**Hand-over after visit: powered knee exoskeleton brace, right leg**

The customer is a hospital rehabilitation group. It runs trials with older people who can walk but struggle to leave a chair or climb stairs. It wants 20 braces a year, built to order. This is a premium product: function and safety come before price.

**Help**
- 20 N m with thigh and shin at 120°, and a 36 N m peak at 90° as the wearer leaves the seat.
- 70°/s at 120°. A whole rise within 2.5 s of the signal, at most one every 10 s, and 500 rises on a charge.
- The same 20 N m on stairs, climbed without pausing.

**Wearing it**
- Goes on over trousers. Staff must not have to line anything up with the joint.
- Fits upper thighs up to 520 mm round and calves up to 380 mm.
- Bends to 90° and a little more, so the foot can be drawn back. Must never drive the knee past straight.
- The wearer sits on ordinary chairs in it.
- At most 1 kg on the leg and 2.5 kg in all.

**Walking and safety**
- Unpowered, it may resist a walking swing (60° of bend, 300°/s) with 2 N m at most. This also holds after an emergency stop or with a flat battery.
- The wearer needs a stop within reach of a hand. It will get slapped: allow 200 N.
- The group's control method reads knee angle, drive effort and shin muscle activity. The muscle pads touch skin, so there must never be a path from them to the mains.
- Used indoors, and in light rain between buildings.

**Our side**
We are a small medical-device workshop with a sewing room. Our powder printer takes rigid nylon only, and this volume can carry one mould at most.

**Design reasoning**

**What the knee asks for**

The hardest moment is leaving the seat: 36 N m at 90°. Halfway up it is 20 N m at 70°/s, which is 20 × 1.22 = 24 W. The swing limit matters just as much. The drive must push hard, then offer almost nothing at 300°/s, even with no power.

**No hinge on the leg**

A side hinge with a geared motor is the obvious layout. It has to sit on the knee's axis, which moves as the knee bends, so each wearer needs fitting. At 100:1, a motor friction of only 0.02 N m becomes 2 N m at the knee, the whole swing allowance.

I let the wearer's joint be the bearing. Two bellows behind the knee lengthen under pressure and straighten it. One bellows of the same total area would be about 85 mm across its corners, right in the hollow of the knee. Two of 60 mm, with centres 120 mm apart, leave the hollow free.

**Air, not liquid**

At 120° the knee moves 5.7 mL per degree, so a 300°/s swing pushes 1.7 L/s through 14 mm bores at 11 m/s. One velocity head of water at that speed is 61 kPa, or 20 N m at the knee. For air I allow six heads (0.4 kPa) and 1.3 kPa in the filter: 1.7 kPa × 327 mL per radian = 0.6 N m.

The price is filling time, which hurts on stairs.

**Torque from two bellows**

Each has 21 cm² of section. At 60 kPa the pair pushes with 252 N.

| Knee | Arm | Torque at 60 kPa |
|---|---|---|
| 90° | 124 mm | 31 N m |
| 120° | 78 mm | 19.7 N m |
| 180° | 54 mm | 13.6 N m |

When seated, the folds' spring adds about 3.6 N m and slide friction takes about 2. For the peak the controller allows 67 kPa, as 65 would give only 35.5 N m: 281 N × 0.124 m + 1.6 = 36.4 N m.

The bellows are TPU with pentagonal diamond folds and a wall of about 0.8 mm. At 150 kPa proof the hoop stress is roughly 0.15 × 30 / 0.8 = 5.6 MPa. Our printer can't make them, so one mould makes a 126 mm cup and two equal cups are welded rim to rim. The soft cup strips off its core.

**Catching the sideways push**

A bent bellows wants to jump toward the knee. When seated, its halves stand 100° out of line, so the pair pushes with 2 × 281 × sin 50° = 431 N. That must not land in the hollow of the knee.

A 2.5 mm yoke of 7075-T6 holds both bellows at their welds. Its middle section is 17 mm deep: 216 N × 60 mm / 120 mm³ = 108 MPa.

A nylon knuckle and a 5 mm pin pass the push to two 4 × 9 mm slides of the same alloy, which run in rails on the thigh and calf. They are worst near 55° of bend: 157 N × 36 mm / 54 mm³ = 105 MPa. Each slides 80 mm, so they set no axis. They are milled and PTFE-coated, because their edges run in the rails. The yoke is laser-cut and tumbled, because soft cups lie on its edges.

**Spreading the load on the limb**

Rails and end blocks stand on 6 mm nylon stays that wrap 104° round the back of each limb, over 4 mm foam. On the thigh, an estimated push of 431 / (2 × cos 48°) = 322 N over 107 × 104 mm, as seen from behind, is 29 kPa. I estimate 39 kPa on the calf, with higher edge pressures to be tested.

Blocks, stays, knuckle and header are sintered PA12: blocks and stays follow the limb, the header is hollow, and 20 sets a year pay for no second mould. The stays are solid under blocks and rail and pocketed down to a 1.2 mm skin between.

Two webbing ties on the knee's axis stop the thrust from driving the cuffs apart. Two 20 mm base straps of aramid webbing draw taut 2° short of straight.

**A wrap that opens at the front**

Both cuffs are 2 mm fabric, cut flat, lapped at the front and closed by four 38 mm hook-and-loop straps. Each strap lets out by 70 mm. The knee panel is sewn only to the inner flaps, so the outer ones open freely. Coated pockets cover the bellows. Their facing edges slant by 51° and 57°, so they stay apart up to 105° of bend.

**The heavy half hangs at the hip**

Pumps, valve, boards, battery and their mountings come to over 1 kg, which would break the leg limit. They go in a 170 × 245 × 84 mm shoulder bag with an outer pocket.

Two reversible vane pumps of 45 W each give 19 L/min of free air at 60 kPa. Together that is 38 / 1.6 = 24 L/min at pressure, or 70°/s at 120°. Each motor draws about 4 A, against a driver limit of 4.5 A. The 67 kPa peak takes all of that: 4 × 67 / 60 = 4.5 A.

A pump at rest blocks the air, so a normally open dump valve bypasses both. Power cut means leg free. It also lifts at 90 kPa. A relief valve on the leg opens at 120 kPa, in case the hose is kinked.

The valve and pumps share a milled ABS manifold. A 4,000 mAh pack holds 160 kJ. A rise takes 95 W × 2 s = 190 J, so that is about 840 rises. Half the pack would give 420, too few.

**Hose, leads and skin contact**

One 16 mm bore hose leaves the bag's underside with slack for the seated hip and ends in a header screwed to the thigh blocks. A tug therefore doesn't reach the soft necks. The pressure sensor sits in that header, so a kinked hose can't falsify it. A stretch sensor crosses the kneecap.

The battery has one plug, which is either in the box or in the charger, so the electrodes never see the mains. No two of the small board plugs are alike.

**Building and servicing**

The pump unit is built on its plate and held in the bag by four M4 screws. The bellows are welded, buttoned into the yoke and blocks, and joined to the header. The slides go into the rails, the stays are screwed through the cuffs to the blocks, and pads cover the screws. Pockets, straps and band follow, and the hose joins the brace to the bag last.

In service the lid drops to 100°, the battery lifts out by hand, and drain screws at the calf let out condensate.

**Check against the brief**

- 20 N m at 120°: missed, 19.7 at 60 kPa before friction and 17.7 after it. It takes pumps of 21 L/min each at 68 kPa: 286 N × 0.078 m − 2 = 20.3 N m, to be measured. Driver, fuse, both switches and weight grow with them, as each motor then draws about 5 A.
- 36 N m peak: to be measured. It is 36.4 on paper at 67 kPa, with the driver at its limit.
- 70°/s at 120°: to be tested. It is just reached on paper, with no margin, and falls to 44°/s at 90°. The larger pumps give 73.
- Rise in 2.5 s: about 0.7 s to fill and 1.3 s to rise. To be tested.
- One rise every 10 s: within the pumps' rating, as they run 20% of the time and are rated for 25%. Whether the closed bag sheds 0.2 × 95 = 19 W, and more with the larger pumps, has to be tested.
- 500 rises: met at one every 10 s. The pack gives about 840 before the electronics' standing draw, or 680 with the larger pumps. Those take 118 kJ for 500, and the electronics 2.5 W × 5,000 s = 13 kJ, out of 160. Spread over more than about 4.5 hours, the 500 would need a larger pack. How long must a charge last?
- Stairs: missed. Filling takes about 0.9 s, so without pauses I expect half to two thirds of full help, and a long flight exceeds the pumps' duty. Losing help on the way up can mean a fall, so the new pumps must be rated for continuous running, and the closed bag must shed their heat: to be tested. Would the customer accept the weaker help?
- Over trousers: met for the brace; the muscle pad goes on the skin under them.
- No lining up with the joint: missed as worded, and to be tested. There is no hinge to set, but the knee panel has to sit over the kneecap, which also brings the side ties near the joint's axis. May staff place it by eye?
- Girths: met, 580 and 420 mm.
- Bend: met, 105°.
- Never past straight: to be tested, also for fraying. Polyester straps would stretch by 2° at 60 kPa, so 3° and past straight at 90. From aramid I count on a third of that: 1° at 90 kPa and 1.3° at the relief valve's 120, so the knee stops at least 0.7° short.
- Sitting: to be tested. The padded header stands 39 mm proud of the thigh cuff, the design's clumsiest feature.
- Mass: met by estimate on the leg, 0.85 kg. The whole needs weighing with the new pumps; as drawn it comes to 2.1 kg. That is 13% over my own budget of 1.86 kg. The larger pumps and their driver may add 0.4 kg at most.
- Swing, 2 N m: the air takes 0.6. The folds' spring comes on top. To be tested.
- The same limit after a stop or with a flat battery: to be tested with it. The valve opens without current, so the drag is the same.
- A safe stop: missed. Cut off mid-rise, the wearer could fall, so the air must first leave gradually, before the valve opens fully for the swing. What holds the valve back once the battery is cut off has to be worked out, and how slowly the air may leave needs a trial.
- Stop button, 200 N: on the bag's top, at the hip and so within reach of a hand, backed by a 4 mm wall. To be tested.
- Three signals, no mains path: met.
- Light rain: the vent faces down, the boards are boxed and the switches are sealed. To be tested.
- Price: not costed.

The pump, valve and filter ratings are what I must buy to. Stripping the cups off their core and welding them both need a trial.

The larger pumps, with their driver, fuse and switches, and the gradual venting are not in the model that follows. Next:

1. Draw and try the pumps and venting, with the loads recalculated for 68 kPa, and try the straps. Release waits for them.
2. Put the three questions to the customer.

design.py (build123d, millimetres) builds the pieces and their assembly, and ends with product, the parts list, where each made piece names the folder of its shop programs. Its other words: bodies: what moves as one, the first standing still; joins: how the copies of a body hold; joints: a tree, each at 0 in the pose drawn; holds_by: the pair that keeps a setting, or hand, or load; loops: pins that close a linkage; cables: drawn only; order: each copy with the way it comes from, and how far; show: about six seconds of the product at work; stands: false if it is held, hung or bolted down; mounted: what a wall, door or bench holds; flexes: a piece that bends as the hinge; slings: cloth or cord fast to two bodies; yearly: how many are made in a year; spec: the ratings, loads, sizes and flows of such a product; drives: what moves each axis. Part 1 of 3:

FILE: design.py
"""Soft pneumatic knee brace for the right leg, with its pump unit in a hip bag."""
import functools
import math
from bisect import bisect
from collections import namedtuple
from itertools import accumulate

from build123d import *


# ---- The leg. Angles round a limb run from the front (0) by the inner side (90) to the back (180); z runs up the limb from the knee.
KNEE_Z = 227
LEAN = 15  # thigh and shin off upright: the knee stands at 150 degrees
AHEAD = 20  # the cuffs' middle lies in front of the knee's axis
STRAIGHT, STEP, SEATED, TUCKED = (bend - 2 * LEAN for bend in (0, 60, 90, 105))  # tucked: the foot drawn back to rise
KNEE = Pos(0, 0, KNEE_Z)
Limb = namedtuple("Limb", "place way radius taper dip_to")
THIGH = Limb(KNEE * Rot(-LEAN, 0, 0) * Pos(0, -AHEAD, 0), 1, 64, 0.1, 6)
CALF = Limb(KNEE * Rot(LEAN, 0, 0) * Pos(0, -AHEAD, 0), -1, 65, 0.055, -18)

# ---- The wrap. Each cuff goes round once and its outer flap laps over the inner one, by 85 mm on the calf. Edges are rows of (angle, z).
WRAP, CLOTH, THIN, BINDING, EASE = 2, 1, 0.5, 7, 0.6  # cuffs, webbing and coated nylon; EASE lies between two layers of one piece
THIGH_TOP = [(-86, 150), (-78, 190), (-60, 208), (-25, 214), (-15, 221), (-11, 236), (-9, 252), (-2, 270), (8, 281), (22, 286), (39, 282), (53, 270), (70, 252), (100, 248), (140, 242),
             (180, 234), (240, 228), (268, 233), (282, 250), (300, 260), (316, 264), (330, 262), (340, 254), (349, 238), (354, 215), (358, 188), (362, 172), (364, 158)]
THIGH_HEM = [(-86, 36), (38, 36), (45, 22), (49, -8), (54, -12), (70, -8), (90, -2), (105, 6), (120, 38), (140, 55), (180, 60), (220, 55), (240, 38), (255, 6), (270, -2),
             (290, -8), (298, -6), (303, 50), (314, 78), (338, 92), (352, 111), (361, 131), (364, 146)]
CALF_TOP = [(-102, -52), (-85, -32), (-30, -26), (-3, -17), (17, -1), (35, 13), (48, 13), (70, 8), (90, 2), (105, -6), (120, -36), (140, -52), (180, -58), (220, -52), (240, -36), (255, -6),
            (270, 2), (290, 8), (300, 9), (309, -2), (322, -22), (332, -56), (337, -84), (339, -104)]
CALF_HEM = [(-102, -150), (-80, -185), (-30, -197), (-7, -208), (15, -216), (37, -217), (52, -209), (68, -206), (90, -213), (230, -213), (285, -205), (308, -203), (320, -190), (328, -160), (336, -132), (339, -118)]
THIGH_STRIP, CALF_STRIP, STRIP_WIDTH = (6, 56, 153), (-18, 37, -102), 25  # from, to, z
PATCH_TOP, PATCH_HEM = [(334, 124), (348, 156), (354, 140)], [(334, 116), (354, 136)]
SEAM_AT, SEAM_SIZE, SEAM_TILT = (23, 223), (5, 110), 4.5  # a tape over the inner lobe's seam
PULL_AT, PULL_SIZE = (-35, 28), (14, 48)  # a tab hangs from the inner flap beside the kneecap, to draw it taut by
PANEL_TOP, PANEL_HEM, PANEL_BACK, KNEECAP = 68, -54, -24, 5
SENSOR_WIDTH, SENSOR_THICK, SENSOR_TOP, SENSOR_HEM = 5, 1.5, (-17, 56), (-9, -36)
SENSOR_STUD = 0.2, 4  # its terminal, just under the thigh strap: share of the length, diameter

# ---- Straps: hook-and-loop webbing, sewn on at one end, led through a loop on a tab, and laid back. All lie on the cuffs;
# the lower three start and end ahead of the actuators, and the cuff and its stay close their ring.
STRAP_WIDTH, TAB_FOLD, FOLD_RAMP, LAP = 38, 42, 16, CLOTH + EASE  # three bar tacks close a tab; 54 mm of hooks or more hold a strap
LOOP_BAR, LOOP_SPAN, LOOP_HEIGHT = 3, 17, 43
Strap = namedtuple("Strap", "limb z side_rise back_rise loop_at tab start")  # tab and start are lengths from the loop
TAIL = 140  # lets each strap out by 70 mm: calves to 420, thighs to 580
TOP_STRAP = Strap(THIGH, 205, 0.19, 0, 47, 45, 75)
THIGH_STRAP = Strap(THIGH, 63, 0, 0.11, 88, 45, 186)
CALF_STRAP = Strap(CALF, -50, 0, -0.17, 45, 60, 214)
ANKLE_STRAP = Strap(CALF, -180, 0, -0.09, 85, 43, 139)
STRAPS = TOP_STRAP, THIGH_STRAP, CALF_STRAP, ANKLE_STRAP
TIE_ANGLE, TIE_Y, TIE_WIDTH, TIE_LEG, TIE_BEND = 101, -3, 15, 32, 20  # webbing from cuff to cuff on the knee's axis

# ---- The outer band: two tails on the flaps, as rows of (angle, z of the inner edge, z of the outer edge, lift), and a free span past the knee.
BAND_UPPER = [(-13, 152, 163, 0), (-23, 122, 156, 1.4), (-36, 97, 142, 3.6), (-50, 70, 129, 3.6)]
BAND_LOWER = [(-50, -18, -104, 3.6), (-35, -35, -113, 3.6), (-24, -58, -112, 3.6), (-11, -82, -106, -2.35), (-5, -89, -98, -2.05)]
BAND_OUT, BAND_ROUND = (12, 64), 12  # how far its edges stand out at the knee from the upper tail's end line, drawn on; half the length of its bend

WELD_AT, WELD_TILT = (60, -3), 1.5  # in the yoke, ahead of its pin; the yoke's slope
MITRE, CALF_TURN = 20, 22  # each cup leans back from the weld along its cuff, and the lower one is turned in with the calf
FOLD_SIDES, FOLD_R, FOLD_END_R, FOLDS, TAPER_FOLDS = 5, 30, 25, 23, 5  # pentagons turned by 36 degrees from one fold to the next; the last ones narrow evenly
FOLD_INSET, INSET_TILT, TAPER_DROP = 1.4, 0.3, 0.1  # the core's rings: along the radius, steeper, and lower in the taper, which evens the wall to 0.8 in every facet
CUP_LENGTH, CUP_COLLAR, CUP_RIM, CUP_END = 126, 4.5, 3.5, 2
LAND_R, LAND, FLANGE_R, CUP_FLANGE = 32.5, 1.3, 35, 1.6  # the lands are welded, and the yoke lies round them between the two flanges
END_TILT = 25  # the closed ends lean apart at the rear, so the blocks stay clear of each other in a deep bend
NECK_Y, NECK_SEAT, NECK_LENGTH, BEAD_D, BEAD = 8, 10.5, 20.5, 22, 2  # a hose neck at the end's furthest side, where condensate gathers; its bead buttons through the block
BLOCK_SOCKET, BLOCK_FLOOR, BLOCK_WALL, BLOCK_PLAY, BLOCK_RIB, RIB_PITCH, NECK_BOSS = 3.5, 3.2, 2.9, 0.4, 3.5, 24, 25
FOOT_WIDTH, FOOT_THICK, FOOT_HEEL, FOOT_TOE, FOOT_TURN, SPIGOT, SPIGOT_HOLE = 36, 4, -13, 26, 3, 10, 10.5
FOOT_SCREWS = [(-12, -7), (12, -7), (0, 20)]  # round and along the limb from the cup's end
BAR_SIZE, BAR_TOP, BAR_ROUND, BAR_EAR = (7, 9), 4, 2.5, 4  # the base strap is sewn round this bar
BLOCK_NOSE = [(22, -8), (22, -FOLD_R), (-14, -FOLD_R), (-32, -16), (-23, -5)]  # carries the floor on to the bar and the foot
BASE_WIDTH, BASE_OUT, BASE_TAIL, BASE_BOW, BASE_BEND = 20, 7, 40, (41, 20), 6
HOOP_AT, HOOP_WIDTH, HOOP_LAP = 66, 15, 15  # along a cup
YOKE_THICK, YOKE_R, YOKE_NOTCH, YOKE_BACK, YOKE_WEB = 2.5, 38.5, 8, 25, [(14, -6), (36, -32), (52, 34)]
KNUCKLE_WIDTH, KNUCKLE_R, KNUCKLE_HOLE, KNUCKLE_FORK, CHEEK, CATCH, CATCH_LENGTH = 24, 6.5, 5.4, 10, 2.5, 0.7, 3
SLIDE_THICK, SLIDE_HEIGHT, SLIDE_LENGTH, SLIDE_PLAY, EYE_R, EYE_RAMP, PIN_D, PIN_HOLE, PIN_HEIGHT = 4, 9, 130, 0.3, 6, 15.5, 5, 5.1, 11
RAIL_SLANTS, RAIL_OUT = {THIGH: 21, CALF: 15}, 46  # the slides' beds, off upright and behind the knee's axis
RAIL_FROM, RAIL_TO, RAIL_WALL, RAIL_LIP, KEEPER, KEEPER_RAMP, KEEPER_FLARE = 51, 112, 3, 3, 12, 22, 1.2  # from the pin
SEAT_Y, SEAT_SHELL, SEAT_PAD, SEAT_SCREW_AT, SEAT_BOSS = 115, 1.6, 3, (35, 145), 4  # the header's back, where a chair meets it
SEAT_FLAT, SEAT_TIP = (68, 152, 178), (26, 92, 230)  # half its width, from and to; half the width of its ramp's end, and where that lies
STAY, STAY_SKIN, STAY_ANGLE, STAY_CORNER, PAD = 6, 1.2, 52, 12, 4
STAY_ENDS = {THIGH: (64, 168), CALF: (-69, -174)}
STAY_POCKETS = {THIGH: [(26, 46, 69, 81), (8, 48, 87, 100), (8, 48, 105, 119), (4, 20, 139, 158), (39, 48, 139, 160)],
                CALF: [(26, 44, -74, -85), (10, 47, -90, -105), (10, 47, -110, -126), (0, 9, -143, -165), (37, 47, -145, -166)]}  # degrees each way from the back, and heights
GAUGE_LEAD_AT = (112, 140)  # the pressure sensor's lead goes through the thigh cuff here
POCKET_ROOM, POCKET_EASE, POCKET_FRONT, POCKET_START, POCKET_WINDOW = 2.8, 4, 60, 8, (20, 52)  # sewn on at that angle; the strap passes under it by the window
Pocket = namedtuple("Pocket", "strap inner_end outer_end slant")  # lengths from the knee
THIGH_POCKET, CALF_POCKET = Pocket(THIGH_STRAP, 138, 128, 51), Pocket(CALF_STRAP, 142, 142, 57)
INNER, OUTER = 1, -1
LIMBS, SIDES = (THIGH, CALF), (INNER, OUTER)

# ---- Fittings
Port = namedtuple("Port", "d pitch core over_flats")
M18, M24, G18 = Port(18, 1.5, 16.5, 22), Port(24, 1.5, 22.5, 27), Port(9.728, 0.907, 8.8, 14)  # metric fine threads, ISO 261; G1/8 pipe thread, ISO 228
STUD, THREAD_DEPTH, PORT_DEPTH, FITTING_HEX, PORT_BUSH, PORT_WALL = 6, 7.5, 10, 4, 1, 2  # the header's threads lie in bonded bushes
HOSE, HOSE_BORE, HOSE_BEND = 19, 16, 30  # a spiral keeps the hose round down to a radius of 20
BARB, BARB_BORE, BARB_TOOTH, BARB_ROOT = 16, 14, 0.35, 13  # every hose end and neck is stretched over a barb and clamped
CLAMP_WIDTH, CLAMP_BAND, CLAMP_BACK, GAUGE_BOSS, GAUGE_LENGTH = 7, 0.6, 0.5, 16, 14
HEADER_D, HEADER_BACK, HEADER_NODE, LINE_RISE, RELIEF_LEAN, RELIEF_BOSS = 19.6, 2.5, 23.5, 30, 35, 17  # its pipe is set back for the slide to pass
COUPLING_D, COUPLING_HALF, ELBOW_R, ELBOW_TURN = 28, 22, 13, 22
LINE_WAY, LINE_START, LINE_LEAD = [(-194, 325, 165), (-168, 282, 128), (-138, 195, 158)], 80, 46  # from the knee's axis
M3_CLEAR, M4_CLEAR, M4_SINK, M4_INSERT, INSERT_LENGTH, PILOT, PILOT_DEPTH = 3.4, 4.5, 8.96, 5, 6, 2.3, 9.5

# ---- The bag: x runs to the front, y up, z away from the hip.
BAG_AT, BAG_LEAN = (-103, 165, 377), 4
BAG = KNEE * Plane(BAG_AT, x_dir=(0, -1, 0), z_dir=Vector(-1, 0, 0).rotate(Axis.Y, BAG_LEAN)).location
BAG_WIDTH, BAG_HEIGHT, BAG_THICK, BAG_CORNER, GUSSET_TOP = 170, 245, 84, 25, 62
SEAM, SEAM_BEND, CORNER_TABS, TAB_GAP = 6, 2 * THIN, 4, 1.5  # the seam allowance of coated cloth, which is clipped into tabs round each corner
GUSSET_SEAM, LID_SEAM, POUCH_SEAM = -45, 8, -35  # where each wall's ends lap, on its front
ZIP_GAP, ZIP_TAPE, PIPING, SHOULDER_WIDTH, RING_AT = 5, 0.6, 4, 25, 80
BUCKLE_AT, BUCKLE_BAR, BUCKLE_PITCH, SHOULDER_OUT, SHOULDER_GAP = 130, 3, 7, 8, 6  # past the ring: the strap lets out by 80 and takes in by 400
HINGE_LENGTH, LID_STAY_Y, LID_STAY_FOLD, LID_STAY_LAP, LID_STAY_WIDTH = 110, -32, 9, 15, 10  # the lid folds down about the bag's bottom until its stay is taut, at 100 degrees
HIP_PAD, HIP_PAD_HEIGHT, HIP_PAD_HOLE = 8, 30, 11  # the plate's screws lie 5 deep in these
DRAIN_AT, DRAIN_HOLE_D, DRAIN_LENGTH = (52, 38), 8, 10
VENT_AT, VENT_HOLE_D, VENT_BORE, VENT_BARS, VENT_BAR = (-41, 26), 31, 28, 6, 1  # in the bag's bottom, under the air filter
POUCH_WIDTH, POUCH_HEIGHT, POUCH_CORNER, POUCH_Y, POUCH_WALL, POUCH_CAP, POUCH_TILT = 130, 135, 14, -6, 12.5, 16, 3
SHOULDER_FROM, SHOULDER_LEAN, SHOULDER_LENGTH, CHEST, SHOULDER_R, CHEST_R = (0, 58, 26), 31, 620, (118, 300), 55, 300

# ---- The pump unit
BACK_PAD, PLATE, PLATE_WIDTH, PLATE_HEIGHT, PLATE_CORNER, SPACER = 4, 1.2, 160, 226, 16, 8
PLATE_Z = THIN + BACK_PAD
DECK = PLATE_Z + PLATE
PLATE_SCREWS = [(x, y) for y in (105, -105) for x in (-68, 68)]
PLATE_WINDOWS = [(22, 55, 96, 76), (4, 102, 72, 10), (-53, 62, 38, 70), (-53, -27, 38, 50), (21, -52, 100, 34), (17, -89, 34, 28), (-6, -9, 42, 26), (-42, -86, 60, 24), (55, -9, 34, 26),
                 (56, -86, 32, 22)]  # x, y, width, height
STOP_X, POWER_X, CONTROL_Z, STOP_D, CONTROL_PLAY, PANEL_SEAL = 4, -21, 22, 16, 0.4, (21, 1)  # on the bag's top, under the wearer's hand
MANIFOLD_AT, MANIFOLD_SIZE, SUCTION_Z, PRESSURE_Z, GALLERY_D, OUTLET_X = (17, -95), (90, 30, 47), 11, 32, 16, -20
PUMP_PITCH, PUMP_PORT, PUMP_SCREW_PITCH, PUMP_HEAD, MOTOR_D, MOTOR_LENGTH, MOTOR_PILOT, MOTOR_TABS = 48, 11, 36, (44, 29, 40), 28, 46, 10, 20
VANE_BORE, VANE_OFFSET, VANE_WIDTH, PUMP_SEAL, O_CORD = 23, 1.5, 21, 12, 1.5
PUMP_Z, GALLERY = (SUCTION_Z + PRESSURE_Z) / 2, (MANIFOLD_SIZE[0] + PUMP_PITCH) / 2
SEAL_BORE, SEAL_CORE, SEAL_LEAD, LEAD_ANGLE, SEAL_DEPTH, CORE_DEPTH, VALVE_SEAL, VALVE_SEAL_Z = 19, 18.5, 20, 60, 33, 44.5, 16.6, -26  # the valve's cavity, and the O-ring on its nose
MANIFOLD_SCREWS, M3_DEPTH = [(-23, -11.5), (38, -9)], 7.5
SADDLE_Y, SADDLE_THICK, SADDLE_BORE, SADDLE_SCREW_PITCH, BUSH = -28, 10, 31.6, 86, (32, 27.5)
BOX_AT, BOX_SIZE, BOX_WALL, BOX_POSTS, BAY_POST, BOX_POST_D = (24, 56), (106, 84, 31), 1.2, [(-46, -45), (46, -45), (25, 52), (-64, 52)], (-79, -116), 8
PORCH_X, PORCH_WIDTH, PORCH_WALL = 4.5, 83, 4  # the box reaches up to the bag's top here, and takes the controls
PLUG_Y, XT30 = 88, (10.2, 5.2, 8)  # each half of the battery's plug
BOARD_AT, BOARD_SIZE, BOARD_HOLES, BOARD_POST, BOARD_THICK, BOARD_CORNER = (21, 0), (58, 76), [(x, y) for x in (-25, 25) for y in (-34, 34)], 7, 1.6, 2  # in the box
DRIVER_AT, DRIVER_SIZE, DRIVER_HOLES = (-33, -12), (34, 46), [(x, y) for x in (-13.5, 13.5) for y in (-10, 10)]  # in the box
BOARD_Z = DECK + BOX_WALL + BOARD_POST
SOCKETS = {"battery": (-10, 38), "stop": (-29, 3), "power": (-29, -9), "logic": (-29, -22.5), "leg": (-8, -38), "valve": (0, -6), "lamp": (2, 16)}  # on the board
BATTERY_AT, BATTERY_SIZE, BAY_HEIGHT, BATTERY_STRAP = (-55, 12), (43, 135, 24), 12, 20
FILTER_D, FILTER_LENGTH, FILTER_WALL, FILTER_SLOTS, FILTER_SLOT = 20, 28, 2, 12, 1.5
LEAD_HOLE, LEAD_HOLE_D, LEG_CABLE, HOSE_HOLE_D, GROMMET_LIP = (26, -10), 9, 4, 31, 2

X, Y, Z = Vector(1, 0, 0), Vector(0, 1, 0), Vector(0, 0, 1)
BASED, FLIP = (Align.CENTER, Align.CENTER, Align.MIN), Rot(180, 0, 0)


# ---- Cloth that lies on the leg is drawn as rows: pairs of points across its middle surface.
def eased(table, column=1):
    """A smooth curve through a table's rows that never overshoots them, as a function of the first column."""
    xs, ys = [r[0] for r in table], [r[column] for r in table]
    rates = [(d - c) / (b - a) for a, b, c, d in zip(xs, xs[1:], ys, ys[1:])]
    slopes = [rates[0], *(2 * p * q / (p + q) if p * q > 0 else 0 for p, q in zip(rates, rates[1:])), rates[-1]]

    def curve(x):
        k = min(max(bisect(xs, x) - 1, 0), len(rates) - 1)
        step = xs[k + 1] - xs[k]
        t = min(max((x - xs[k]) / step, 0), 1)
        return ys[k] + (ys[k + 1] - ys[k]) * ramp(t, 0, 1) + step * t * (1 - t) * (slopes[k] * (1 - t) - slopes[k + 1] * t)
    return curve


def ramp(x, start, end):
    t = min(max((x - start) / (end - start), 0), 1)
    return t * t * (3 - 2 * t)


def steps(start, end, step):
    count = max(round(abs(end - start) / step), 1)
    return [start + (end - start) * k / count for k in range(count + 1)]


def moved(place, point):
    return (place * Pos(point)).position


def cone(limb):
    """A surface round a limb is given by how far it reaches in each direction, at each height."""
    return lambda angle, z: limb.radius + limb.taper * z


@functools.cache
def hull(limb):
    """Cloth drawn taut round a cuff and both actuators."""
    low, high = (limb.way * z for z in (-25, 125))
    centres = {z: [cup_centre(limb, side, z) for side in (INNER, OUTER)] for z in (low, high)}

    @functools.cache
    def taut(angle, z):
        s, c = math.sin(math.radians(angle)), math.cos(math.radians(angle))
        reaches = [cone(limb)(angle, z), *(x * s - y * c + FOLD_R + POCKET_ROOM for x, y in centres[z])]
        return POCKET_EASE * math.log(sum(math.exp(r / POCKET_EASE) for r in reaches))
    return lambda angle, z: taut(angle, low) + (taut(angle, high) - taut(angle, low)) * (z - low) / (high - low)


def facing(surface, angle, z):
    return Vector(math.sin(math.radians(angle)), -math.cos(math.radians(angle)), surface(angle, z - 0.5) - surface(angle, z + 0.5)).normalized()


def spot(surface, angle, z, lift=0):
    """The point of a surface that faces that way at that height, lifted off it."""
    s, c = math.sin(math.radians(angle)), math.cos(math.radians(angle))
    out, aside = surface(angle, z), (surface(angle + 0.05, z) - surface(angle - 0.05, z)) / math.radians(0.1)
    return Vector(out * s + aside * c, aside * s - out * c, z) + facing(surface, angle, z) * lift


def seat(limb, angle, z, lift=0):
    """A place on a cuff, its z axis pointing out of the leg and its y axis up."""
    return Plane(spot(cone(limb), angle, z, lift), x_dir=X.rotate(Axis.Z, angle), z_dir=facing(cone(limb), angle, z)).location


def dip(limb, angle):
    """How far a cuff's face lies under its plain cone: the inner flap makes room for the outer, the outer for its binding."""
    return -(WRAP + LAP) * (1 - ramp(angle, limb.dip_to, limb.dip_to + 52)) - CLOTH * ramp(angle, 285, 312)


def thinned(rows, step=9, turn=9):
    """As many of the rows as the edges' length and turning call for."""
    moves = [[q[k] - p[k] for k in (0, 1)] for p, q in zip(rows, rows[1:])]
    costs = [max(m.length / step + n.get_angle(m) / turn for m, n in zip(now, before)) for now, before in zip(moves, moves[:1] + moves)]
    run = [0, *accumulate(costs)]
    return [rows[k] for k in sorted({min(bisect(run, s - 1e-9), len(rows) - 1) for s in steps(0, run[-1], 1)})]


def normals(rows):
    middles = [(a + b) / 2 for a, b in rows]
    ways = [(q - p).normalized() for p, q in zip(middles, middles[1:])]
    return [(p + q).cross(b - a).normalized() for (a, b), p, q in zip(rows, ways[:1] + ways, ways + ways[-1:])]


def rails(rows, lift=0):
    """The two edges through the rows, lifted off the middle surface."""
    run = [0, *accumulate(max((c - a).length, (d - b).length) for (a, b), (c, d) in zip(rows, rows[1:]))]
    return [Edge.make_spline([row[k] + n * lift for row, n in zip(rows, normals(rows))], parameters=run) for k in (0, 1)]


def cloth(rows, thickness):
    """The solid of one thickness through the rows, in panels that end where it has turned by 40 degrees or its curve changes."""
    ways, gaps = normals(rows), [max((c - a).length, (d - b).length) for (a, b), (c, d) in zip(rows, rows[1:])]
    turned = [0, *accumulate(m.get_angle(n) for m, n in zip(ways, ways[1:]))]
    seams = sorted({0, *(bisect(turned, t) for t in steps(0, turned[-1], 40)[1:-1]), *(k for k in range(1, len(gaps)) if not 0.55 < gaps[k] / gaps[k - 1] < 1.8), len(gaps)})
    edges = rails(rows, -thickness / 2) + rails(rows, thickness / 2)[::-1]
    corners = [[row[k] + n * (side * thickness / 2) for k, side in ((0, -1), (1, -1), (1, 1), (0, 1))] for row, n in zip(rows, ways)]
    faces = [Face(Wire.make_polygon(corners[k])) for k in (0, -1)]
    for first, last in zip(seams, seams[1:]):
        panel = [edge.trim(a, b) for edge, a, b in zip(edges, corners[first], corners[last])]
        faces += [Face.make_surface_from_curves(a, b) for a, b in zip(panel, panel[1:] + panel[:1])]
    return Solid(Shell(faces)).fix()


def patch_rows(limb, top, hem, lift):
    upper, lower = eased(top), eased(hem)
    return thinned([tuple(spot(cone(limb), a, edge(a), lift(a)) for edge in (lower, upper)) for a in steps(top[0][0], top[-1][0], 0.25)])


def cuff_rows(limb):
    return patch_rows(limb, *((THIGH_TOP, THIGH_HEM) if limb is THIGH else (CALF_TOP, CALF_HEM)), lambda a: dip(limb, a) - WRAP / 2)


def edge_run(table, start, end):
    edge = eased(table)
    return [(a, edge(a)) for a in steps(start, end, 0.2)]


def binding_rows(limb, run, side):
    """A tape along a run of a cuff's edge; side is 1 if the cuff lies to the left of the run."""
    per_degree = math.radians(limb.radius + limb.taper * run[0][1])
    along = [0, *accumulate(math.hypot((b - a) * per_degree, w - z) for (a, z), (b, w) in zip(run, run[1:]))]
    angle, height = (eased([(s, *p) for s, p in zip(along, run)], k) for k in (1, 2))
    rows = []
    for s in steps(0, along[-1], 1.5):
        a, z = angle(s), height(s)
        way = Vector((angle(s + BINDING) - angle(s - BINDING)) * per_degree, height(s + BINDING) - height(s - BINDING)).normalized() * (side * BINDING)
        rows.append(tuple(spot(cone(limb), b, w, dip(limb, b) + CLOTH / 2) for b, w in ((a, z), (a - way.Y / per_degree, z + way.X))))
    return thinned(rows, turn=12)


def thigh_binding_rows():
    return binding_rows(THIGH, edge_run(THIGH_TOP, -10, 364) + edge_run(THIGH_HEM, 364, 316), -1)


def calf_binding_rows():
    return binding_rows(CALF, edge_run(CALF_HEM, -24, 339) + edge_run(CALF_TOP, 339, 302), 1)


def opening_binding_rows():
    return binding_rows(CALF, edge_run(CALF_TOP, 2, 58), -1)


def strip_rows(limb, start, end, z):
    top, hem = ([(a, z + side * STRIP_WIDTH / 2) for a in (start, end)] for side in (1, -1))
    return patch_rows(limb, top, hem, lambda a: dip(limb, a) + CLOTH / 2)


def hook_patch_rows():
    return patch_rows(THIGH, PATCH_TOP, PATCH_HEM, lambda a: dip(THIGH, a) + CLOTH / 2)


@functools.cache
def strap_run(strap):
    """A strap's way round the leg from one bar of its loop to the other: (length so far, lower edge, upper edge, facing)."""
    surface, run = cone(strap.limb), []
    for angle in steps(strap.loop_at, strap.loop_at + 360, 0.5):
        low, rise, edges = spot(surface, angle, 0), spot(surface, angle, 1) - spot(surface, angle, 0), []
        for z in (strap.z - STRAP_WIDTH / 2, strap.z + STRAP_WIDTH / 2):
            height = (z + strap.side_rise * low.X + strap.back_rise * low.Y) / (1 - strap.side_rise * rise.X - strap.back_rise * rise.Y)
            edges.append(spot(surface, angle, height, CLOTH / 2))
        run.append((*edges, facing(surface, angle, strap.z)))
    along = [0, *accumulate(((c + d - a - b) / 2).length for (a, b, _), (c, d, _) in zip(run, run[1:]))]
    return [(s, *row) for s, row in zip(along, run) if LOOP_SPAN / 2 - 0.35 <= s <= along[-1] - LOOP_SPAN / 2 + 0.35]


FOLD_OVER, FOLD_CORNER = (LOOP_BAR + CLOTH) / 2 + 0.2, 1.6  # from a bar's axis to the strap's middle; the radius of the fold's two bends


def strap_end(run, length):
    """An end that turns round the bar at the start of the run and lies back on the strap."""
    start, a, b, out = run[0]
    away = (b - a).cross(out).normalized()
    away *= -math.copysign(1, away.dot(run[3][1] - a))
    quarter = [(FOLD_OVER - 0.1 - FOLD_CORNER * (1 - math.sin(t)), FOLD_CORNER * (1 - math.cos(t))) for t in steps(0, math.pi / 2, math.pi / 8)]
    turn = [tuple(p + away * u + out * v for p in (a, b)) for u, v in quarter + [(u, 2 * FOLD_OVER - v) for u, v in quarter[::-1]]]
    lift = lambda s: 2 * FOLD_OVER - (2 * FOLD_OVER - LAP) * ramp(abs(s - start), 2, FOLD_RAMP)
    return turn + [(p + n * lift(s), q + n * lift(s)) for s, p, q, n in run if abs(s - start) <= length]


def strap_rows(strap):
    run = strap_run(strap)
    return thinned([row[1:3] for row in run if row[0] >= strap.start] + strap_end(run[::-1], TAIL), step=7)


def tab_rows(strap):
    run = strap_run(strap)
    return thinned(strap_end(run, TAB_FOLD)[::-1] + [row[1:3] for row in run if row[0] <= strap.tab], step=7)


def loop_place(strap):
    (_, a, b, m), (_, c, d, n) = strap_run(strap)[0], strap_run(strap)[-1]
    first, second, up = (a + b) / 2 + m * FOLD_OVER, (c + d) / 2 + n * FOLD_OVER, (b - a + d - c).normalized()
    out = (first - second).cross(up).normalized()
    return strap.limb.place * Plane((first + second) / 2, x_dir=up.cross(out), z_dir=out).location


def band_tail(limb, table):
    inner, outer, lift = (eased(sorted(table), k) for k in (1, 2, 3))
    return [tuple(moved(KNEE.inverse() * limb.place, spot(cone(limb), a, edge(a), lift(a) + CLOTH / 2)) for edge in (inner, outer)) for a in steps(table[0][0], table[-1][0], 1)]


def band_rows():
    """The tails leave the cuffs on two tangent planes, and a bend at the knee joins those."""
    upper, lower = band_tail(THIGH, BAND_UPPER), band_tail(CALF, BAND_LOWER)
    m, n = (facing(cone(limb), BAND_LOWER[0][0], 0).rotate(Axis.X, -limb.way * LEAN) for limb in (THIGH, CALF))
    across = n.cross(m).normalized()
    across *= -math.copysign(1, across.X)
    up, down = (across.cross(v) * math.copysign(1, across.cross(v).Z * way) for v, way in ((m, 1), (n, -1)))
    ruling = upper[-1][1] - upper[-1][0]
    corner = upper[-1][0] + ruling * ((lower[0][0] - upper[-1][0]).dot(n) / ruling.dot(n))
    rows = [[], []]
    for k, (a, b) in enumerate(zip(upper[-1], lower[0])):
        top, bottom = (a - corner).dot(up), -(b - corner).dot(down)
        out = eased([(bottom, (b - corner).dot(across)), (bottom / 2, BAND_OUT[k] * 0.75), (0, BAND_OUT[k]), (top / 2, BAND_OUT[k] * 0.7), (top, (a - corner).dot(across))])
        for q in [top + (BAND_ROUND - top) * i / 12 for i in range(1, 12)] + steps(BAND_ROUND, -BAND_ROUND, 4) + [-BAND_ROUND + (bottom + BAND_ROUND) * i / 12 for i in range(1, 12)]:
            ease = max(BAND_ROUND - abs(q), 0) ** 2 / (4 * BAND_ROUND)
            rows[k].append(corner + across * out(q) + up * (max(q, 0) + ease) + down * (max(-q, 0) + ease))
    return thinned(upper + list(zip(*rows)) + lower, step=7)


def pad_rows(limb, grow=3):
    low, high = sorted(STAY_ENDS[limb])
    low, high, corner = low - grow, high + grow, math.degrees(STAY_CORNER / limb.radius)
    quarter = [(STAY_ANGLE + grow - corner * (1 - math.cos(t)), STAY_CORNER * (1 - math.sin(t))) for t in steps(0.3, math.pi / 2, 0.2)]
    angles = [(180 - a, d) for a, d in quarter] + [(180 + a, d) for a, d in quarter[::-1]]
    return patch_rows(limb, [(a, high - d) for a, d in angles], [(a, low + d) for a, d in angles], lambda a: -WRAP - STAY - PAD / 2)


def skin(sections, thickness):
    """Formed cloth: a loft through level sections of a surface and of the same surface a thickness further out."""
    faces = []
    for section in sections:
        inside, outside = (section(lift) for lift in (0, thickness))
        edges = [Edge.make_spline(points, parameters=list(range(len(points)))) for points in (inside, outside)]
        faces.append(Wire([*edges, *(Edge.make_line(inside[k], outside[k]) for k in (0, -1))]))
    return Solid.make_loft(faces)


# ---- Where the actuators and what they carry lie. The yoke's pin stands where the lines of the two slides cross.
PIN = (Y * (RAIL_OUT + PIN_HEIGHT) / math.cos(math.radians(sum(RAIL_SLANTS.values()) / 2))).rotate(Axis.X, (RAIL_SLANTS[CALF] - RAIL_SLANTS[THIGH]) / 2)
YOKE = KNEE * Location(PIN, (-WELD_TILT, 0, 0))
CUP_MOUTH = Plane.XY.rotated((MITRE, 0, 0))
NECK = Pos(0, NECK_Y, CUP_LENGTH)
NECK_END = NECK * Pos(0, 0, NECK_LENGTH)
RAIL_WIDTH = SLIDE_THICK + 2 * (SLIDE_PLAY + RAIL_WALL)


def cup_way(limb, side):
    return (Z * limb.way).rotate(Axis.X, -limb.way * MITRE).rotate(Axis.Z, side * CALF_TURN * (limb is CALF))


def cup_place(limb, side):
    """A cup's frame: z runs from the weld to its closed end, and y to the rear."""
    return YOKE * Plane((side * WELD_AT[0], WELD_AT[1]), x_dir=cup_way(limb, side).cross(Z * limb.way), z_dir=cup_way(limb, side)).location


def base_place(limb, side):
    """The same, turned about the cup so that -y faces the base strap."""
    back = cup_way(THIGH, side) + cup_way(CALF, side)
    return YOKE * Plane((side * WELD_AT[0], WELD_AT[1]), x_dir=back.cross(cup_way(limb, side)), z_dir=cup_way(limb, side)).location


BASE_KINK = 90 - cup_way(THIGH, INNER).get_angle(cup_way(CALF, INNER)) / 2


def rail_in_limb(limb):
    """A slide's middle plane: x runs from the pin along the limb, and y away from the leg. The two slides lie side by side."""
    along = (Z * limb.way).rotate(Axis.X, -limb.way * RAIL_SLANTS[limb])
    return limb.place.inverse() * KNEE * Plane(PIN, x_dir=along, z_dir=X * -limb.way).offset((SLIDE_THICK + SLIDE_PLAY) / 2).location


def notch_corners(limb):
    """The cuff is notched from its edge nearest the knee for the stay's rail."""
    corners = [moved(rail_in_limb(limb), (u, -PIN_HEIGHT - 2 * WRAP, side * (RAIL_WIDTH / 2 + 1))) for u, side in ((RAIL_FROM / 2, 1), (RAIL_TO + 1, 1), (RAIL_TO + 1, -1), (RAIL_FROM / 2, -1))]
    return [Vector(p.X, math.sqrt((cone(limb)(180, p.Z) - WRAP / 2) ** 2 - p.X ** 2), p.Z) for p in corners]


def cup_in_limb(limb, side=INNER):
    return limb.place.inverse() * cup_place(limb, side)


def cup_centre(limb, side, z):
    weld, end = (moved(cup_in_limb(limb, side), (0, 0, h)) for h in (0, CUP_LENGTH))
    centre = weld + (end - weld) * ((z - weld.Z) / (end.Z - weld.Z))
    return centre.X, centre.Y


def foot(limb):
    """The angle and height at which the inner end block stands on its cuff."""
    end = moved(cup_in_limb(limb), (0, 0, CUP_LENGTH))
    return math.degrees(math.atan2(end.X, -end.Y)), end.Z


def foot_screws(limb, lift, sides=(INNER, OUTER)):
    angle, z = foot(limb)
    return [seat(limb, side * (angle + FOOT_TURN + math.degrees(u / cone(limb)(angle, z))), z + limb.way * v, lift) for side in sides for u, v in FOOT_SCREWS]


def cuff_holes(limb, lift):
    return foot_screws(limb, lift) + [seat(THIGH, *GAUGE_LEAD_AT, lift)] * (limb is THIGH)


# ---- The wrap
def cuff(limb):
    with BuildPart() as part:
        add(cloth(cuff_rows(limb), WRAP))
        with Locations(*cuff_holes(limb, 0)):
            Hole(SPIGOT_HOLE / 2, 2 * WRAP)
        extrude(Face(Wire.make_polygon([(p.X, 0, p.Z) for p in notch_corners(limb)])), SEAT_Y, dir=Y, mode=Mode.SUBTRACT)
    return part.part


def tape(rows, thickness=CLOTH):
    with BuildPart() as part:
        add(cloth(rows, thickness))
    return part.part


def flat_outline(width, height):
    with BuildSketch() as outline:
        RectangleRounded(width, height, 2)
    return outline.sketch


def flat_piece(width, height, thickness):
    with BuildPart() as part:
        extrude(flat_outline(width, height), thickness)
    return part.part


def make_thigh_cuff():
    return cuff(THIGH)


def make_calf_cuff():
    return cuff(CALF)


def make_thigh_binding():
    return tape(thigh_binding_rows())


def make_calf_binding():
    return tape(calf_binding_rows())


def make_opening_binding():
    return tape(opening_binding_rows())


def make_thigh_strip():
    return tape(strip_rows(THIGH, *THIGH_STRIP))


def make_calf_strip():
    return tape(strip_rows(CALF, *CALF_STRIP))


def make_lobe_seam():
    return flat_piece(*SEAM_SIZE, CLOTH)


def make_pull_tab():
    return flat_piece(*PULL_SIZE, CLOTH)


def make_hook_patch():
    return tape(hook_patch_rows())


def make_top_strap():
    return tape(strap_rows(TOP_STRAP))


def make_thigh_strap():
    return tape(strap_rows(THIGH_STRAP))


def make_calf_strap():
    return tape(strap_rows(CALF_STRAP))


def make_ankle_strap():
    return tape(strap_rows(ANKLE_STRAP))


def make_top_tab():
    return tape(tab_rows(TOP_STRAP))


def make_thigh_tab():
    return tape(tab_rows(THIGH_STRAP))


def make_calf_tab():
    return tape(tab_rows(CALF_STRAP))


def make_ankle_tab():
    return tape(tab_rows(ANKLE_STRAP))


def make_outer_band():
    return tape(band_rows())


def make_strap_loop(height=LOOP_HEIGHT):
    with BuildPart() as part:
        with BuildSketch(mode=Mode.PRIVATE) as way:
            RectangleRounded(LOOP_SPAN, height + LOOP_BAR, 2.5)
        with BuildSketch(Plane.XZ):
            with Locations((LOOP_SPAN / 2, 0)):
                Circle(LOOP_BAR / 2)
        sweep(path=way.sketch.wire())
    return part.part


def tie_faces(side):
    """The two cuffs' faces beside the knee, each as a point and its outward direction."""
    return [(moved(limb.place, spot(cone(limb), side * TIE_ANGLE, 0, CLOTH / 2)), facing(cone(limb), side * TIE_ANGLE, 0).rotate(Axis.X, -limb.way * LEAN)) for limb in (THIGH, CALF)]


def tie_place(side):
    (p, m), (q, n) = tie_faces(side)
    along, down = m.cross(n).normalized(), m.cross(n).cross(m)
    corner = p + down * ((q - p).dot(n) / down.dot(n))
    return Plane(corner + along * ((TIE_Y - corner.Y) / along.Y), x_dir=m + n, z_dir=along).location


def tie_way():
    (_, m), (_, n) = tie_faces(INNER)
    end = (Y * TIE_LEG).rotate(Axis.Z, -m.get_angle(n) / 2)
    return [(end.X, end.Y, 0), (0, 0, TIE_BEND), (end.X, -end.Y, 0)]


def make_side_tie():
    """Takes one actuator's thrust, 160 N at most, which would otherwise drive the cuffs apart along the leg."""
    return webbing(tie_way(), TIE_WIDTH)


def panel_point(angle, height, lift=0):
    """A point of the knee panel's face: it lies inside the inner flaps of both cuffs, so the wrap opens flat, and rounds over the kneecap between them."""
    reaches = []
    for limb in (THIGH, CALF):
        radius = lambda z: cone(limb)(angle, z) - WRAP + dip(limb, angle)
        rise, ahead = math.cos(math.radians(LEAN)), limb.way * math.sin(math.radians(LEAN))
        z = (height - ahead * (AHEAD + limb.radius * math.cos(math.radians(angle)))) / rise
        z = (height - ahead * (AHEAD + radius(z) * math.cos(math.radians(angle)))) / rise
        reaches.append((radius(z) * math.sin(math.radians(angle)), (-radius(z) * math.cos(math.radians(angle)) - AHEAD) * rise + z * ahead))
    share = ramp(height, -30, 30)
    x, y = (b + (a - b) * share for a, b in zip(*reaches))
    sink = 3.5 * (1 - ramp(abs(height), 0, 36)) - (KNEECAP + 3.5) * (1 - ramp(abs(angle + 4), 0, 48)) * (1 - ramp(abs(height - 8), 0, 46))
    return Vector(x, y, height) + Vector(math.sin(math.radians(angle)), -math.cos(math.radians(angle)), 0) * (lift - sink)


def panel_section(height, lift):
    return [panel_point(angle, height, lift - THIN) for angle in steps(-100, 100, 10)]


PANEL_LEVELS = steps(PANEL_HEM - 8, PANEL_TOP + 8, 9)


def make_knee_panel():
    with BuildPart() as part:
        add(skin([functools.partial(panel_section, height) for height in PANEL_LEVELS], THIN))
        with Locations((0, PANEL_BACK, PANEL_HEM)):
            Box(200, 100, PANEL_TOP - PANEL_HEM, align=(Align.CENTER, Align.MAX, Align.MIN), mode=Mode.INTERSECT)
    return part.part


def make_bend_sensor():
    """A strain strip over the kneecap, with an end on each cuff."""
    (a, top), (b, hem), lift = SENSOR_TOP, SENSOR_HEM, SENSOR_THICK / 2 - WRAP - CLOTH
    ends = [[moved(KNEE.inverse() * limb.place, spot(cone(limb), angle, z, lift)) for z in zs]
            for limb, angle, zs in ((THIGH, a, steps(top, top - 24, 8)), (CALF, b, steps(hem + 21, hem, 7)))]
    middle = [panel_point(a + (b - a) * t, h, SENSOR_THICK + 0.5) for t, h in ((0.3, 24), (0.5, 8), (0.7, -8))]
    way, across = Edge.make_spline(ends[0] + middle + ends[1]), X.rotate(Axis.Z, (a + b) / 2) * (SENSOR_WIDTH / 2)
    with BuildPart() as part:
        add(cloth([(way @ t - across, way @ t + across) for t in steps(0, 1, 0.04)], SENSOR_THICK))
        with Locations(Plane(way @ SENSOR_STUD[0], x_dir=way % SENSOR_STUD[0], z_dir=(way % SENSOR_STUD[0]).cross(across))):
            Cylinder(SENSOR_STUD[1] / 2, SENSOR_THICK + 0.5, align=BASED)
    return part.part

def pocket_rows(pocket):
    """From one side of a cuff round both actuators to the other. Its edge slants away from the knee, so that it doesn't meet the other limb's in the deepest bend."""
    limb, slant, rows = pocket.strap.limb, math.tan(math.radians(pocket.slant)), []
    for angle in steps(POCKET_FRONT, 360 - POCKET_FRONT, 0.1):
        low, high = (spot(hull(limb), angle, z, THIN / 2) for z in (0, limb.way))
        behind, rise, end = low.Y - AHEAD, high - low, pocket.inner_end + (pocket.outer_end - pocket.inner_end) * ramp(low.X, WELD_AT[0], -WELD_AT[0])
        near = POCKET_START + POCKET_EASE * math.log(1 + math.exp((behind * slant / (1 - rise.Y * slant) - POCKET_START) / POCKET_EASE))
        far = (end + behind * math.sin(math.radians(LEAN))) / (math.cos(math.radians(LEAN)) - rise.Y * math.sin(math.radians(LEAN)))
        rows.append((low + rise * near, low + rise * far)[::limb.way])
    return thinned(rows)


def pocket_window(pocket, side):
    surface, level = hull(pocket.strap.limb), pocket.strap.z
    angles = [a for a in steps(POCKET_FRONT - 3, 90, 0.25) if spot(surface, a, level).Y < POCKET_WINDOW[0]]
    return [spot(surface, side * a, level + way * POCKET_WINDOW[1] / 2, THIN / 2) for way in (1, -1) for a in angles[::way]]


def actuator_pocket(pocket):
    with BuildPart() as part:
        add(cloth(pocket_rows(pocket), THIN))
        for corners in (pocket_window(pocket, side) for side in SIDES):
            top, low, ahead = corners[len(corners) // 2 - 1:][:3]
            rear_end = Plane(low, z_dir=(top - low).cross(ahead - low))
            with BuildSketch(rear_end):
                Polygon(*(tuple(rear_end.to_local_coords(p))[:2] for p in corners), align=None)
            extrude(amount=FOLD_R, both=True, mode=Mode.SUBTRACT)
    return part.part


def make_thigh_pocket():
    return actuator_pocket(THIGH_POCKET)


def make_calf_pocket():
    return actuator_pocket(CALF_POCKET)


# ---- The actuators
def sloped(points, z, tilt):
    """Points laid on a plane that rises to the rear."""
    return [p + Z * (z + p.Y * math.tan(math.radians(tilt))) for p in points]


def ring(sides, turn, radius, z, tilt):
    """A sloped polygon, turned about z from a corner at the front."""
    return sloped([(-Y).rotate(Axis.Z, 360 * i / sides + turn) * radius for i in range(sides)], z, tilt)


def fold_ring(k, inside):
    """The k-th ring of a cup. The one at the mouth has the corners of both kinds of fold, so the core passes it without stretching it."""
    share, narrowed = k / FOLDS, max(1 - (FOLDS - k) / TAPER_FOLDS, 0)
    radius, z, tilt = FOLD_R + (FOLD_END_R - FOLD_R) * narrowed, CUP_RIM + (CUP_LENGTH - CUP_COLLAR - CUP_RIM) * share, MITRE + (END_TILT - MITRE) * share
    if inside:
        radius, z, tilt = radius - FOLD_INSET, z - TAPER_DROP * (narrowed > 0), tilt + INSET_TILT * (k > 0)
    return ring(FOLD_SIDES if k else 2 * FOLD_SIDES, 180 / FOLD_SIDES * max(k - 1, 0), radius, z, tilt)


def folded(inside, collar):
    """The diamond folds as a solid, with a plain collar at each end."""
    first, *rings = (fold_ring(k, inside) for k in range(FOLDS + 1))
    mouth, top, second = [p - Z * CUP_RIM for p in first], [p + Z * collar for p in rings[-1]], rings[0]
    faces = [f for a, b in zip(rings, rings[1:]) for i in range(FOLD_SIDES) for f in ([a[i - 1], a[i], b[i - 1]], [b[i - 1], a[i], b[i]])]
    for i in range(FOLD_SIDES):
        before, between, after = (first[2 * i - n] for n in (2, 1, 0))
        faces += [[before, between, second[i - 1]], [between, second[i], second[i - 1]], [between, after, second[i]]]
    faces += [[a[i - 1], a[i], b[i], b[i - 1]] for a, b in ((mouth, first), (rings[-1], top)) for i in range(len(a))]
    return Solid(Shell([Face(Wire.make_polygon(f)) for f in (*faces, mouth[::-1], top)])).fix()


def cup_outside():
    with BuildPart() as part:
        add(folded(False, CUP_COLLAR))
        with Locations(CUP_MOUTH):
            add(turned((2 * LAND_R, 0, LAND), (2 * FLANGE_R, LAND, LAND + CUP_FLANGE)))
        with Locations(NECK):
            add(turned((HOSE, -CUP_END, NECK_LENGTH), (BEAD_D, NECK_SEAT, NECK_SEAT + BEAD)))
    return part.part


def cup_hollow():
    """The room for the air, and the neck's bore."""
    with BuildPart() as part:
        add(folded(True, CUP_COLLAR - CUP_END))
        with Locations(NECK):
            add(turned((HOSE_BORE, -2 * CUP_COLLAR, NECK_LENGTH)))
    return part.part


def make_actuator_cup():
    with BuildPart() as part:
        add(cup_outside())
        add(cup_hollow(), mode=Mode.SUBTRACT)
    return part.part


def end_outline(grow, z):
    """The cup's closed end, grown and moved along the cup."""
    return Face(Wire.make_polygon(ring(FOLD_SIDES, 0, FOLD_END_R + grow, CUP_LENGTH + z, END_TILT)))


BAR_Y, BAR_Z = -FOLD_R - LAP + BAR_SIZE[0] / 2, CUP_LENGTH + BAR_TOP - BAR_SIZE[1] / 2


def seat_screws(lift=0, sides=SIDES):
    return [Plane((side * SEAT_SCREW_AT[0], SEAT_Y + lift, SEAT_SCREW_AT[1]), x_dir=X, z_dir=Y).location for side in sides]


@functools.cache
def inner_block(limb):
    """A socket for the cup's end, with a bar for the base strap and a ribbed foot; its spigots pass through the cuff, so the screws clamp nylon on brass."""
    cup, base, (angle, z) = Plane(cup_in_limb(limb)), Plane(limb.place.inverse() * base_place(limb, INNER)), foot(limb)
    stand, ribs = (Plane(spot(cone(limb), a, z), x_dir=X.rotate(Axis.Z, a) * limb.way, z_dir=facing(cone(limb), a, z)) for a in (angle + FOOT_TURN, angle))
    reach, across = ribs.to_local_coords(moved(cup.location, (0, 0, CUP_LENGTH))).Z, Plane(cup.origin, x_dir=base.y_dir, z_dir=base.x_dir).offset(limb.way * BASE_OUT)
    socket, front, top = cup * end_outline(BLOCK_WALL, -BLOCK_SOCKET), BAR_Y - BAR_SIZE[0] / 2 - 0.5, CUP_LENGTH + BAR_TOP + 0.5
    nose = cup * Face(Wire.make_polygon(sloped([cup.to_local_coords(base.from_local_coords((limb.way * x, y, 0))) for x, y in BLOCK_NOSE], CUP_LENGTH - BLOCK_SOCKET, END_TILT)))
    last_fold = cup * Face(Wire.make_polygon(ring(FOLD_SIDES, 180 / FOLD_SIDES, FOLD_R + BLOCK_PLAY, CUP_LENGTH - BLOCK_SOCKET, END_TILT)))
    ear_root = [(p.Y, p.Z) for p in sloped([Y * front, Y * BLOCK_NOSE[0][1]], CUP_LENGTH + 1, END_TILT)]
    lugs = [place * FLIP for place in seat_screws(-SEAT_BOSS, [INNER]) if limb is THIGH]
    with BuildPart() as sole:
        with BuildSketch(stand.offset(-8)):
            with Locations((0, (FOOT_HEEL + FOOT_TOE) / 2)):
                RectangleRounded(FOOT_WIDTH, FOOT_TOE - FOOT_HEEL, 6)
        extrude(amount=20)
        add(leg_cone(limb, FOOT_THICK), mode=Mode.INTERSECT)
    with BuildPart() as part:
        extrude(socket.fillet_2d(6, socket.vertices()), BLOCK_SOCKET + BLOCK_FLOOR, dir=cup.z_dir)
        extrude(nose, BLOCK_SOCKET + BLOCK_FLOOR, dir=cup.z_dir)
        add(sole.part)
        with BuildSketch(*(Plane(ribs.origin, x_dir=ribs.z_dir, z_dir=-ribs.x_dir).offset(side * RIB_PITCH / 2) for side in (-1, 1))):
            Polygon((0, FOOT_HEEL + 3), (reach - 10, FOOT_HEEL + 3), (reach + 8, BLOCK_FLOOR), (FOOT_THICK - 2, FOOT_TOE - 3), (0, FOOT_TOE - 3), align=None)
        extrude(amount=BLOCK_RIB / 2, both=True)
        with Locations(cup.location * NECK):
            add(turned((NECK_BOSS, 0, NECK_SEAT)))
        with BuildSketch(*(across.offset(side * (BASE_WIDTH + 2 + BAR_EAR) / 2) for side in (-1, 1))):
            Polygon((front, top), *ear_root, (front + BAR_SIZE[0] + 3, top), align=None)
        extrude(amount=BAR_EAR / 2, both=True)
        for room, half, mode in ((LAP, BASE_WIDTH / 2 + 0.5, Mode.SUBTRACT), (0, BASE_WIDTH / 2 + 2, Mode.ADD)):
            with BuildSketch(across):
                with Locations((BAR_Y, BAR_Z)):
                    RectangleRounded(*(size + 2 * room for size in BAR_SIZE), BAR_ROUND + room)
            extrude(amount=half, both=True, mode=mode)
        add(leg_cone(limb, 0), mode=Mode.SUBTRACT)
        for lug in lugs:
            with Locations(lug):
                Box(SPIGOT, BLOCK_SOCKET + BLOCK_FLOOR, INSERT_LENGTH + 3, align=(Align.MIN, Align.CENTER, Align.MIN))
        with Locations(*foot_screws(limb, -WRAP, [INNER]), *lugs):
            Cylinder(SPIGOT / 2, INSERT_LENGTH + 3, align=BASED)
            Cylinder(M4_INSERT / 2, INSERT_LENGTH + 1.5, align=BASED, mode=Mode.SUBTRACT)
        extrude(cup * end_outline(BLOCK_PLAY, 0), 20, dir=-cup.z_dir, mode=Mode.SUBTRACT)
        extrude(last_fold, 10, dir=-cup.z_dir, mode=Mode.SUBTRACT)
        with Locations(cup.location * NECK * Pos(0, 0, NECK_LENGTH)):
            CounterBoreHole((HOSE + BLOCK_PLAY) / 2, BEAD_D / 2 + 0.5, NECK_LENGTH - NECK_SEAT, 2 * NECK_LENGTH)
    return part.part


def leg_cone(limb, lift):
    low, high = sorted((0, limb.way * 200))
    return Solid.make_cone(cone(limb)(0, low) + lift, cone(limb)(0, high) + lift, high - low, Plane((0, 0, low), x_dir=-Y, z_dir=Z))


def make_inner_thigh_block():
    return inner_block(THIGH)


def make_outer_thigh_block():
    return mirror(inner_block(THIGH), Plane.YZ)


def make_inner_calf_block():
    return inner_block(CALF)


def make_outer_calf_block():
    return mirror(inner_block(CALF), Plane.YZ)


def stay_sector(limb, start, end, near, far, depth):
    """A part of the cone under the cuff, between two angles from the back and two heights."""
    with BuildPart() as part:
        with BuildSketch(Plane.YZ.rotated((0, 0, start))):
            Polygon(*((cone(limb)(0, z) - WRAP - d, z) for z, d in ((near, 0), (far, 0), (far, depth), (near, depth))), align=None)
        revolve(axis=Axis.Z, revolution_arc=end - start)
    return part.part


def rail(limb):
    """A groove for the slide, which presses on its floor at the knee's end and lifts against the keeper at the other.
    The keeper's mouth is flared, so the yoke can give way to the base straps as they draw taut."""
    floor, roof = -PIN_HEIGHT, SLIDE_HEIGHT + SLIDE_PLAY - PIN_HEIGHT
    with BuildPart() as part:
        with BuildSketch(Plane(rail_in_limb(limb))):
            Polygon((RAIL_FROM, 3 * floor), (RAIL_TO, 3 * floor), (RAIL_TO, roof + RAIL_WALL), (RAIL_TO - KEEPER, roof + RAIL_WALL), (RAIL_TO - KEEPER - KEEPER_RAMP, floor + RAIL_LIP),
                    (RAIL_FROM + 2 * RAIL_LIP, floor + RAIL_LIP), (RAIL_FROM, floor - 0.5), align=None)
        extrude(amount=RAIL_WIDTH / 2, both=True)
        with BuildSketch(Plane(rail_in_limb(limb))):
            Polygon((0, floor), (RAIL_TO, floor), (RAIL_TO, roof), (RAIL_TO - RAIL_WALL, roof), (RAIL_TO - KEEPER, roof + KEEPER_FLARE), (RAIL_TO - KEEPER, roof + 2 * RAIL_WALL), (0, roof + 2 * RAIL_WALL), align=None)
        extrude(amount=SLIDE_THICK / 2 + SLIDE_PLAY, both=True, mode=Mode.SUBTRACT)
        add(leg_cone(limb, -WRAP - STAY / 2), mode=Mode.SUBTRACT)
    return part.part


def stay(limb):
    """Lies inside a cuff and spreads the push of the slide and both blocks over the back of the limb. It is solid under them and thinned between; the screws lie flush in it, under the pad."""
    with BuildPart() as part:
        add(stay_sector(limb, -STAY_ANGLE, STAY_ANGLE, *STAY_ENDS[limb], STAY))
        fillet(part.edges().sort_by(SortBy.LENGTH)[:4], STAY_CORNER)
        for start, end, *heights in STAY_POCKETS[limb]:
            for angles in ((start, end), (-end, -start)):
                add(stay_sector(limb, *angles, *heights, STAY - STAY_SKIN), mode=Mode.SUBTRACT)
        add(rail(limb))
        with Locations(*(place * FLIP for place in foot_screws(limb, -WRAP - STAY))):
            CounterSinkHole(M4_CLEAR / 2, M4_SINK / 2, STAY + 1, 90)
    return part.part


def make_thigh_stay():
    return stay(THIGH)


def make_calf_stay():
    return stay(CALF)


def make_thigh_pad():
    return tape(pad_rows(THIGH), PAD)


def make_calf_pad():
    return tape(pad_rows(CALF), PAD)


def slide_outline():
    low, top = -PIN_HEIGHT, SLIDE_HEIGHT - PIN_HEIGHT
    with BuildSketch() as outline:
        with BuildLine():
            eye = CenterArc((0, 0), EYE_R, 60, 140)
            Polyline(eye @ 1, (-2, low), (SLIDE_LENGTH - 2, low), (SLIDE_LENGTH, low + 2), (SLIDE_LENGTH, top - 2), (SLIDE_LENGTH - 2, top), (EYE_RAMP, top), eye @ 0)
        make_face()
    return outline.sketch


def make_slide():
    """Two of these, pinned eye to eye, bridge the hollow of the knee from stay to stay. Each runs 80 mm in its rail, so they don't bind the knee to an axis."""
    with BuildPart() as part:
        extrude(slide_outline(), SLIDE_THICK)
        Hole(PIN_HOLE / 2)
    return part.part


def yoke_outline():
    half = [*YOKE_WEB, (KNUCKLE_WIDTH / 2 + 2, YOKE_BACK)]
    with BuildSketch() as outline:
        Polygon(*half, *((-x, y) for x, y in half[::-1]), align=None)
        with Locations(*((side * WELD_AT[0], WELD_AT[1]) for side in SIDES)):
            Circle(YOKE_R)
            Circle(LAND_R, mode=Mode.SUBTRACT)
        with Locations((0, YOKE_NOTCH)):
            RectangleRounded(KNUCKLE_WIDTH + SLIDE_PLAY, YOKE_BACK, 1.5, align=(Align.CENTER, Align.MAX), mode=Mode.SUBTRACT)
    return outline.sketch


def make_yoke():
    """Holds both actuators at their welds, and hands their push toward the knee, 430 N when seated, to the slides."""
    with BuildPart() as part:
        extrude(yoke_outline(), YOKE_THICK)
    return part.part


def make_knuckle():
    """A fork for the slides' eyes. Its cheeks snap over the yoke's back, and the yoke's notch then shuts the pin in."""
    gap, catch, tip = YOKE_THICK / 2 + 0.1, YOKE_BACK + 0.1, YOKE_BACK + CATCH_LENGTH
    with BuildPart() as part:
        with BuildSketch(Plane.YZ):
            Polygon((0, 0), (YOKE_NOTCH, 0), (YOKE_NOTCH, gap), (catch, gap), (catch, YOKE_THICK / 2 - CATCH), (tip, gap + 0.5), (tip, gap + CHEEK), (YOKE_NOTCH, gap + CHEEK), (0, KNUCKLE_R), align=None)
            mirror(about=Plane.XZ)
            Circle(KNUCKLE_R)
            Circle(KNUCKLE_HOLE / 2, mode=Mode.SUBTRACT)
        extrude(amount=KNUCKLE_WIDTH / 2, both=True)
        Box(2 * SLIDE_THICK + 3 * SLIDE_PLAY, 2 * KNUCKLE_FORK, 3 * KNUCKLE_R, mode=Mode.SUBTRACT)
        with Locations((0, YOKE_NOTCH)), GridLocations(KNUCKLE_WIDTH, 0, 2, 1):
            Box(2, 2, 2 * gap, rotation=(0, 0, 45), mode=Mode.SUBTRACT)
    return part.part


def bent_line(points, radii):
    """Straights through the points, with an arc at each corner."""
    start, edges = points[0], []
    for before, corner, after, radius in zip(points, points[1:], points[2:], radii):
        a, b = (before - corner).normalized(), (after - corner).normalized()
        leg = radius / math.tan(math.radians(a.get_angle(b)) / 2)
        edges += [Edge.make_line(start, corner + a * leg), Edge.make_tangent_arc(corner + a * leg, -a, start := corner + b * leg)]
    return Wire([*edges, Edge.make_line(start, points[-1])])


def webbing(way, width, thickness=CLOTH):
    """A strip, wide along z, whose middle follows the corners (x, y, bend radius)."""
    points = [Vector(p[:2]) for p in way]
    with BuildPart() as part:
        with BuildSketch(Plane(points[0], x_dir=Z, z_dir=points[1] - points[0])):
            Rectangle(width, thickness)
        sweep(path=bent_line(points, [p[2] for p in way[1:]]))
    return part.part


def base_point(y, z, way):
    """A point in the middle plane of the upper (way 1) or lower cup, in the base strap's frame."""
    p = Vector(y, z).rotate(Axis.Z, -BASE_KINK)
    return p.X, way * p.Y


def base_way():
    """From its tail round the upper block's bar, down the cup's front and past the yoke with a bow of slack, and the same way on to the lower block."""
    tail, turn = -FOLD_R - CLOTH / 2, BAR_ROUND + CLOTH / 2
    (front, rear), (low, top) = ([middle + side * (size + CLOTH) / 2 for side in (-1, 1)] for middle, size in zip((BAR_Y, BAR_Z), BAR_SIZE))
    eye = [(tail, low - BASE_TAIL, 0), (tail, low, 1.5), (rear, low, turn), (rear, top, turn), (front, top, turn), (front, HOOP_AT - HOOP_WIDTH, 50)]
    upper, lower = ([*((*base_point(y, z, way), r) for y, z, r in eye), (-BASE_BOW[0], way * BASE_BOW[1], BASE_BEND)] for way in (1, -1))
    return upper + lower[::-1]


def make_base_strap():
    """The stop against over-straightening: aramid webbing with box-stitched eyes. It is taut 2 degrees short of the straight leg, and the 200 N of 0.6 bar stretch it by less than 1."""
    return webbing(base_way(), BASE_WIDTH)


def hoop_way():
    half = FOLD_R + THIN / 2
    bend, front = half - THIN, -half - THIN - EASE
    return [(-2, -half, 0), (half, -half, bend), (half, half, bend), (-half, half, bend), (-half, front, bend), (HOOP_LAP, front, 0)]


def make_hoop():
    """Sewn to the base strap, it rides on the crests of a cup's middle folds and keeps them from bowing away from the leg."""
    return webbing(hoop_way(), HOOP_WIDTH, THIN)


# ---- Fittings and fasteners
def turned(*sections, bores=()):
    """A round piece along z: sections and bores are (diameter, from, to); a negative diameter is a hexagon's width over flats."""
    with BuildPart() as part:
        for (d, start, end), mode in [*((s, Mode.ADD) for s in sections), *((b, Mode.SUBTRACT) for b in bores)]:
            with BuildSketch(Plane.XY.offset(start)):
                Circle(d / 2) if d > 0 else RegularPolygon(-d / 2, 6, major_radius=False)
            extrude(amount=end - start, mode=mode)
    return part.part
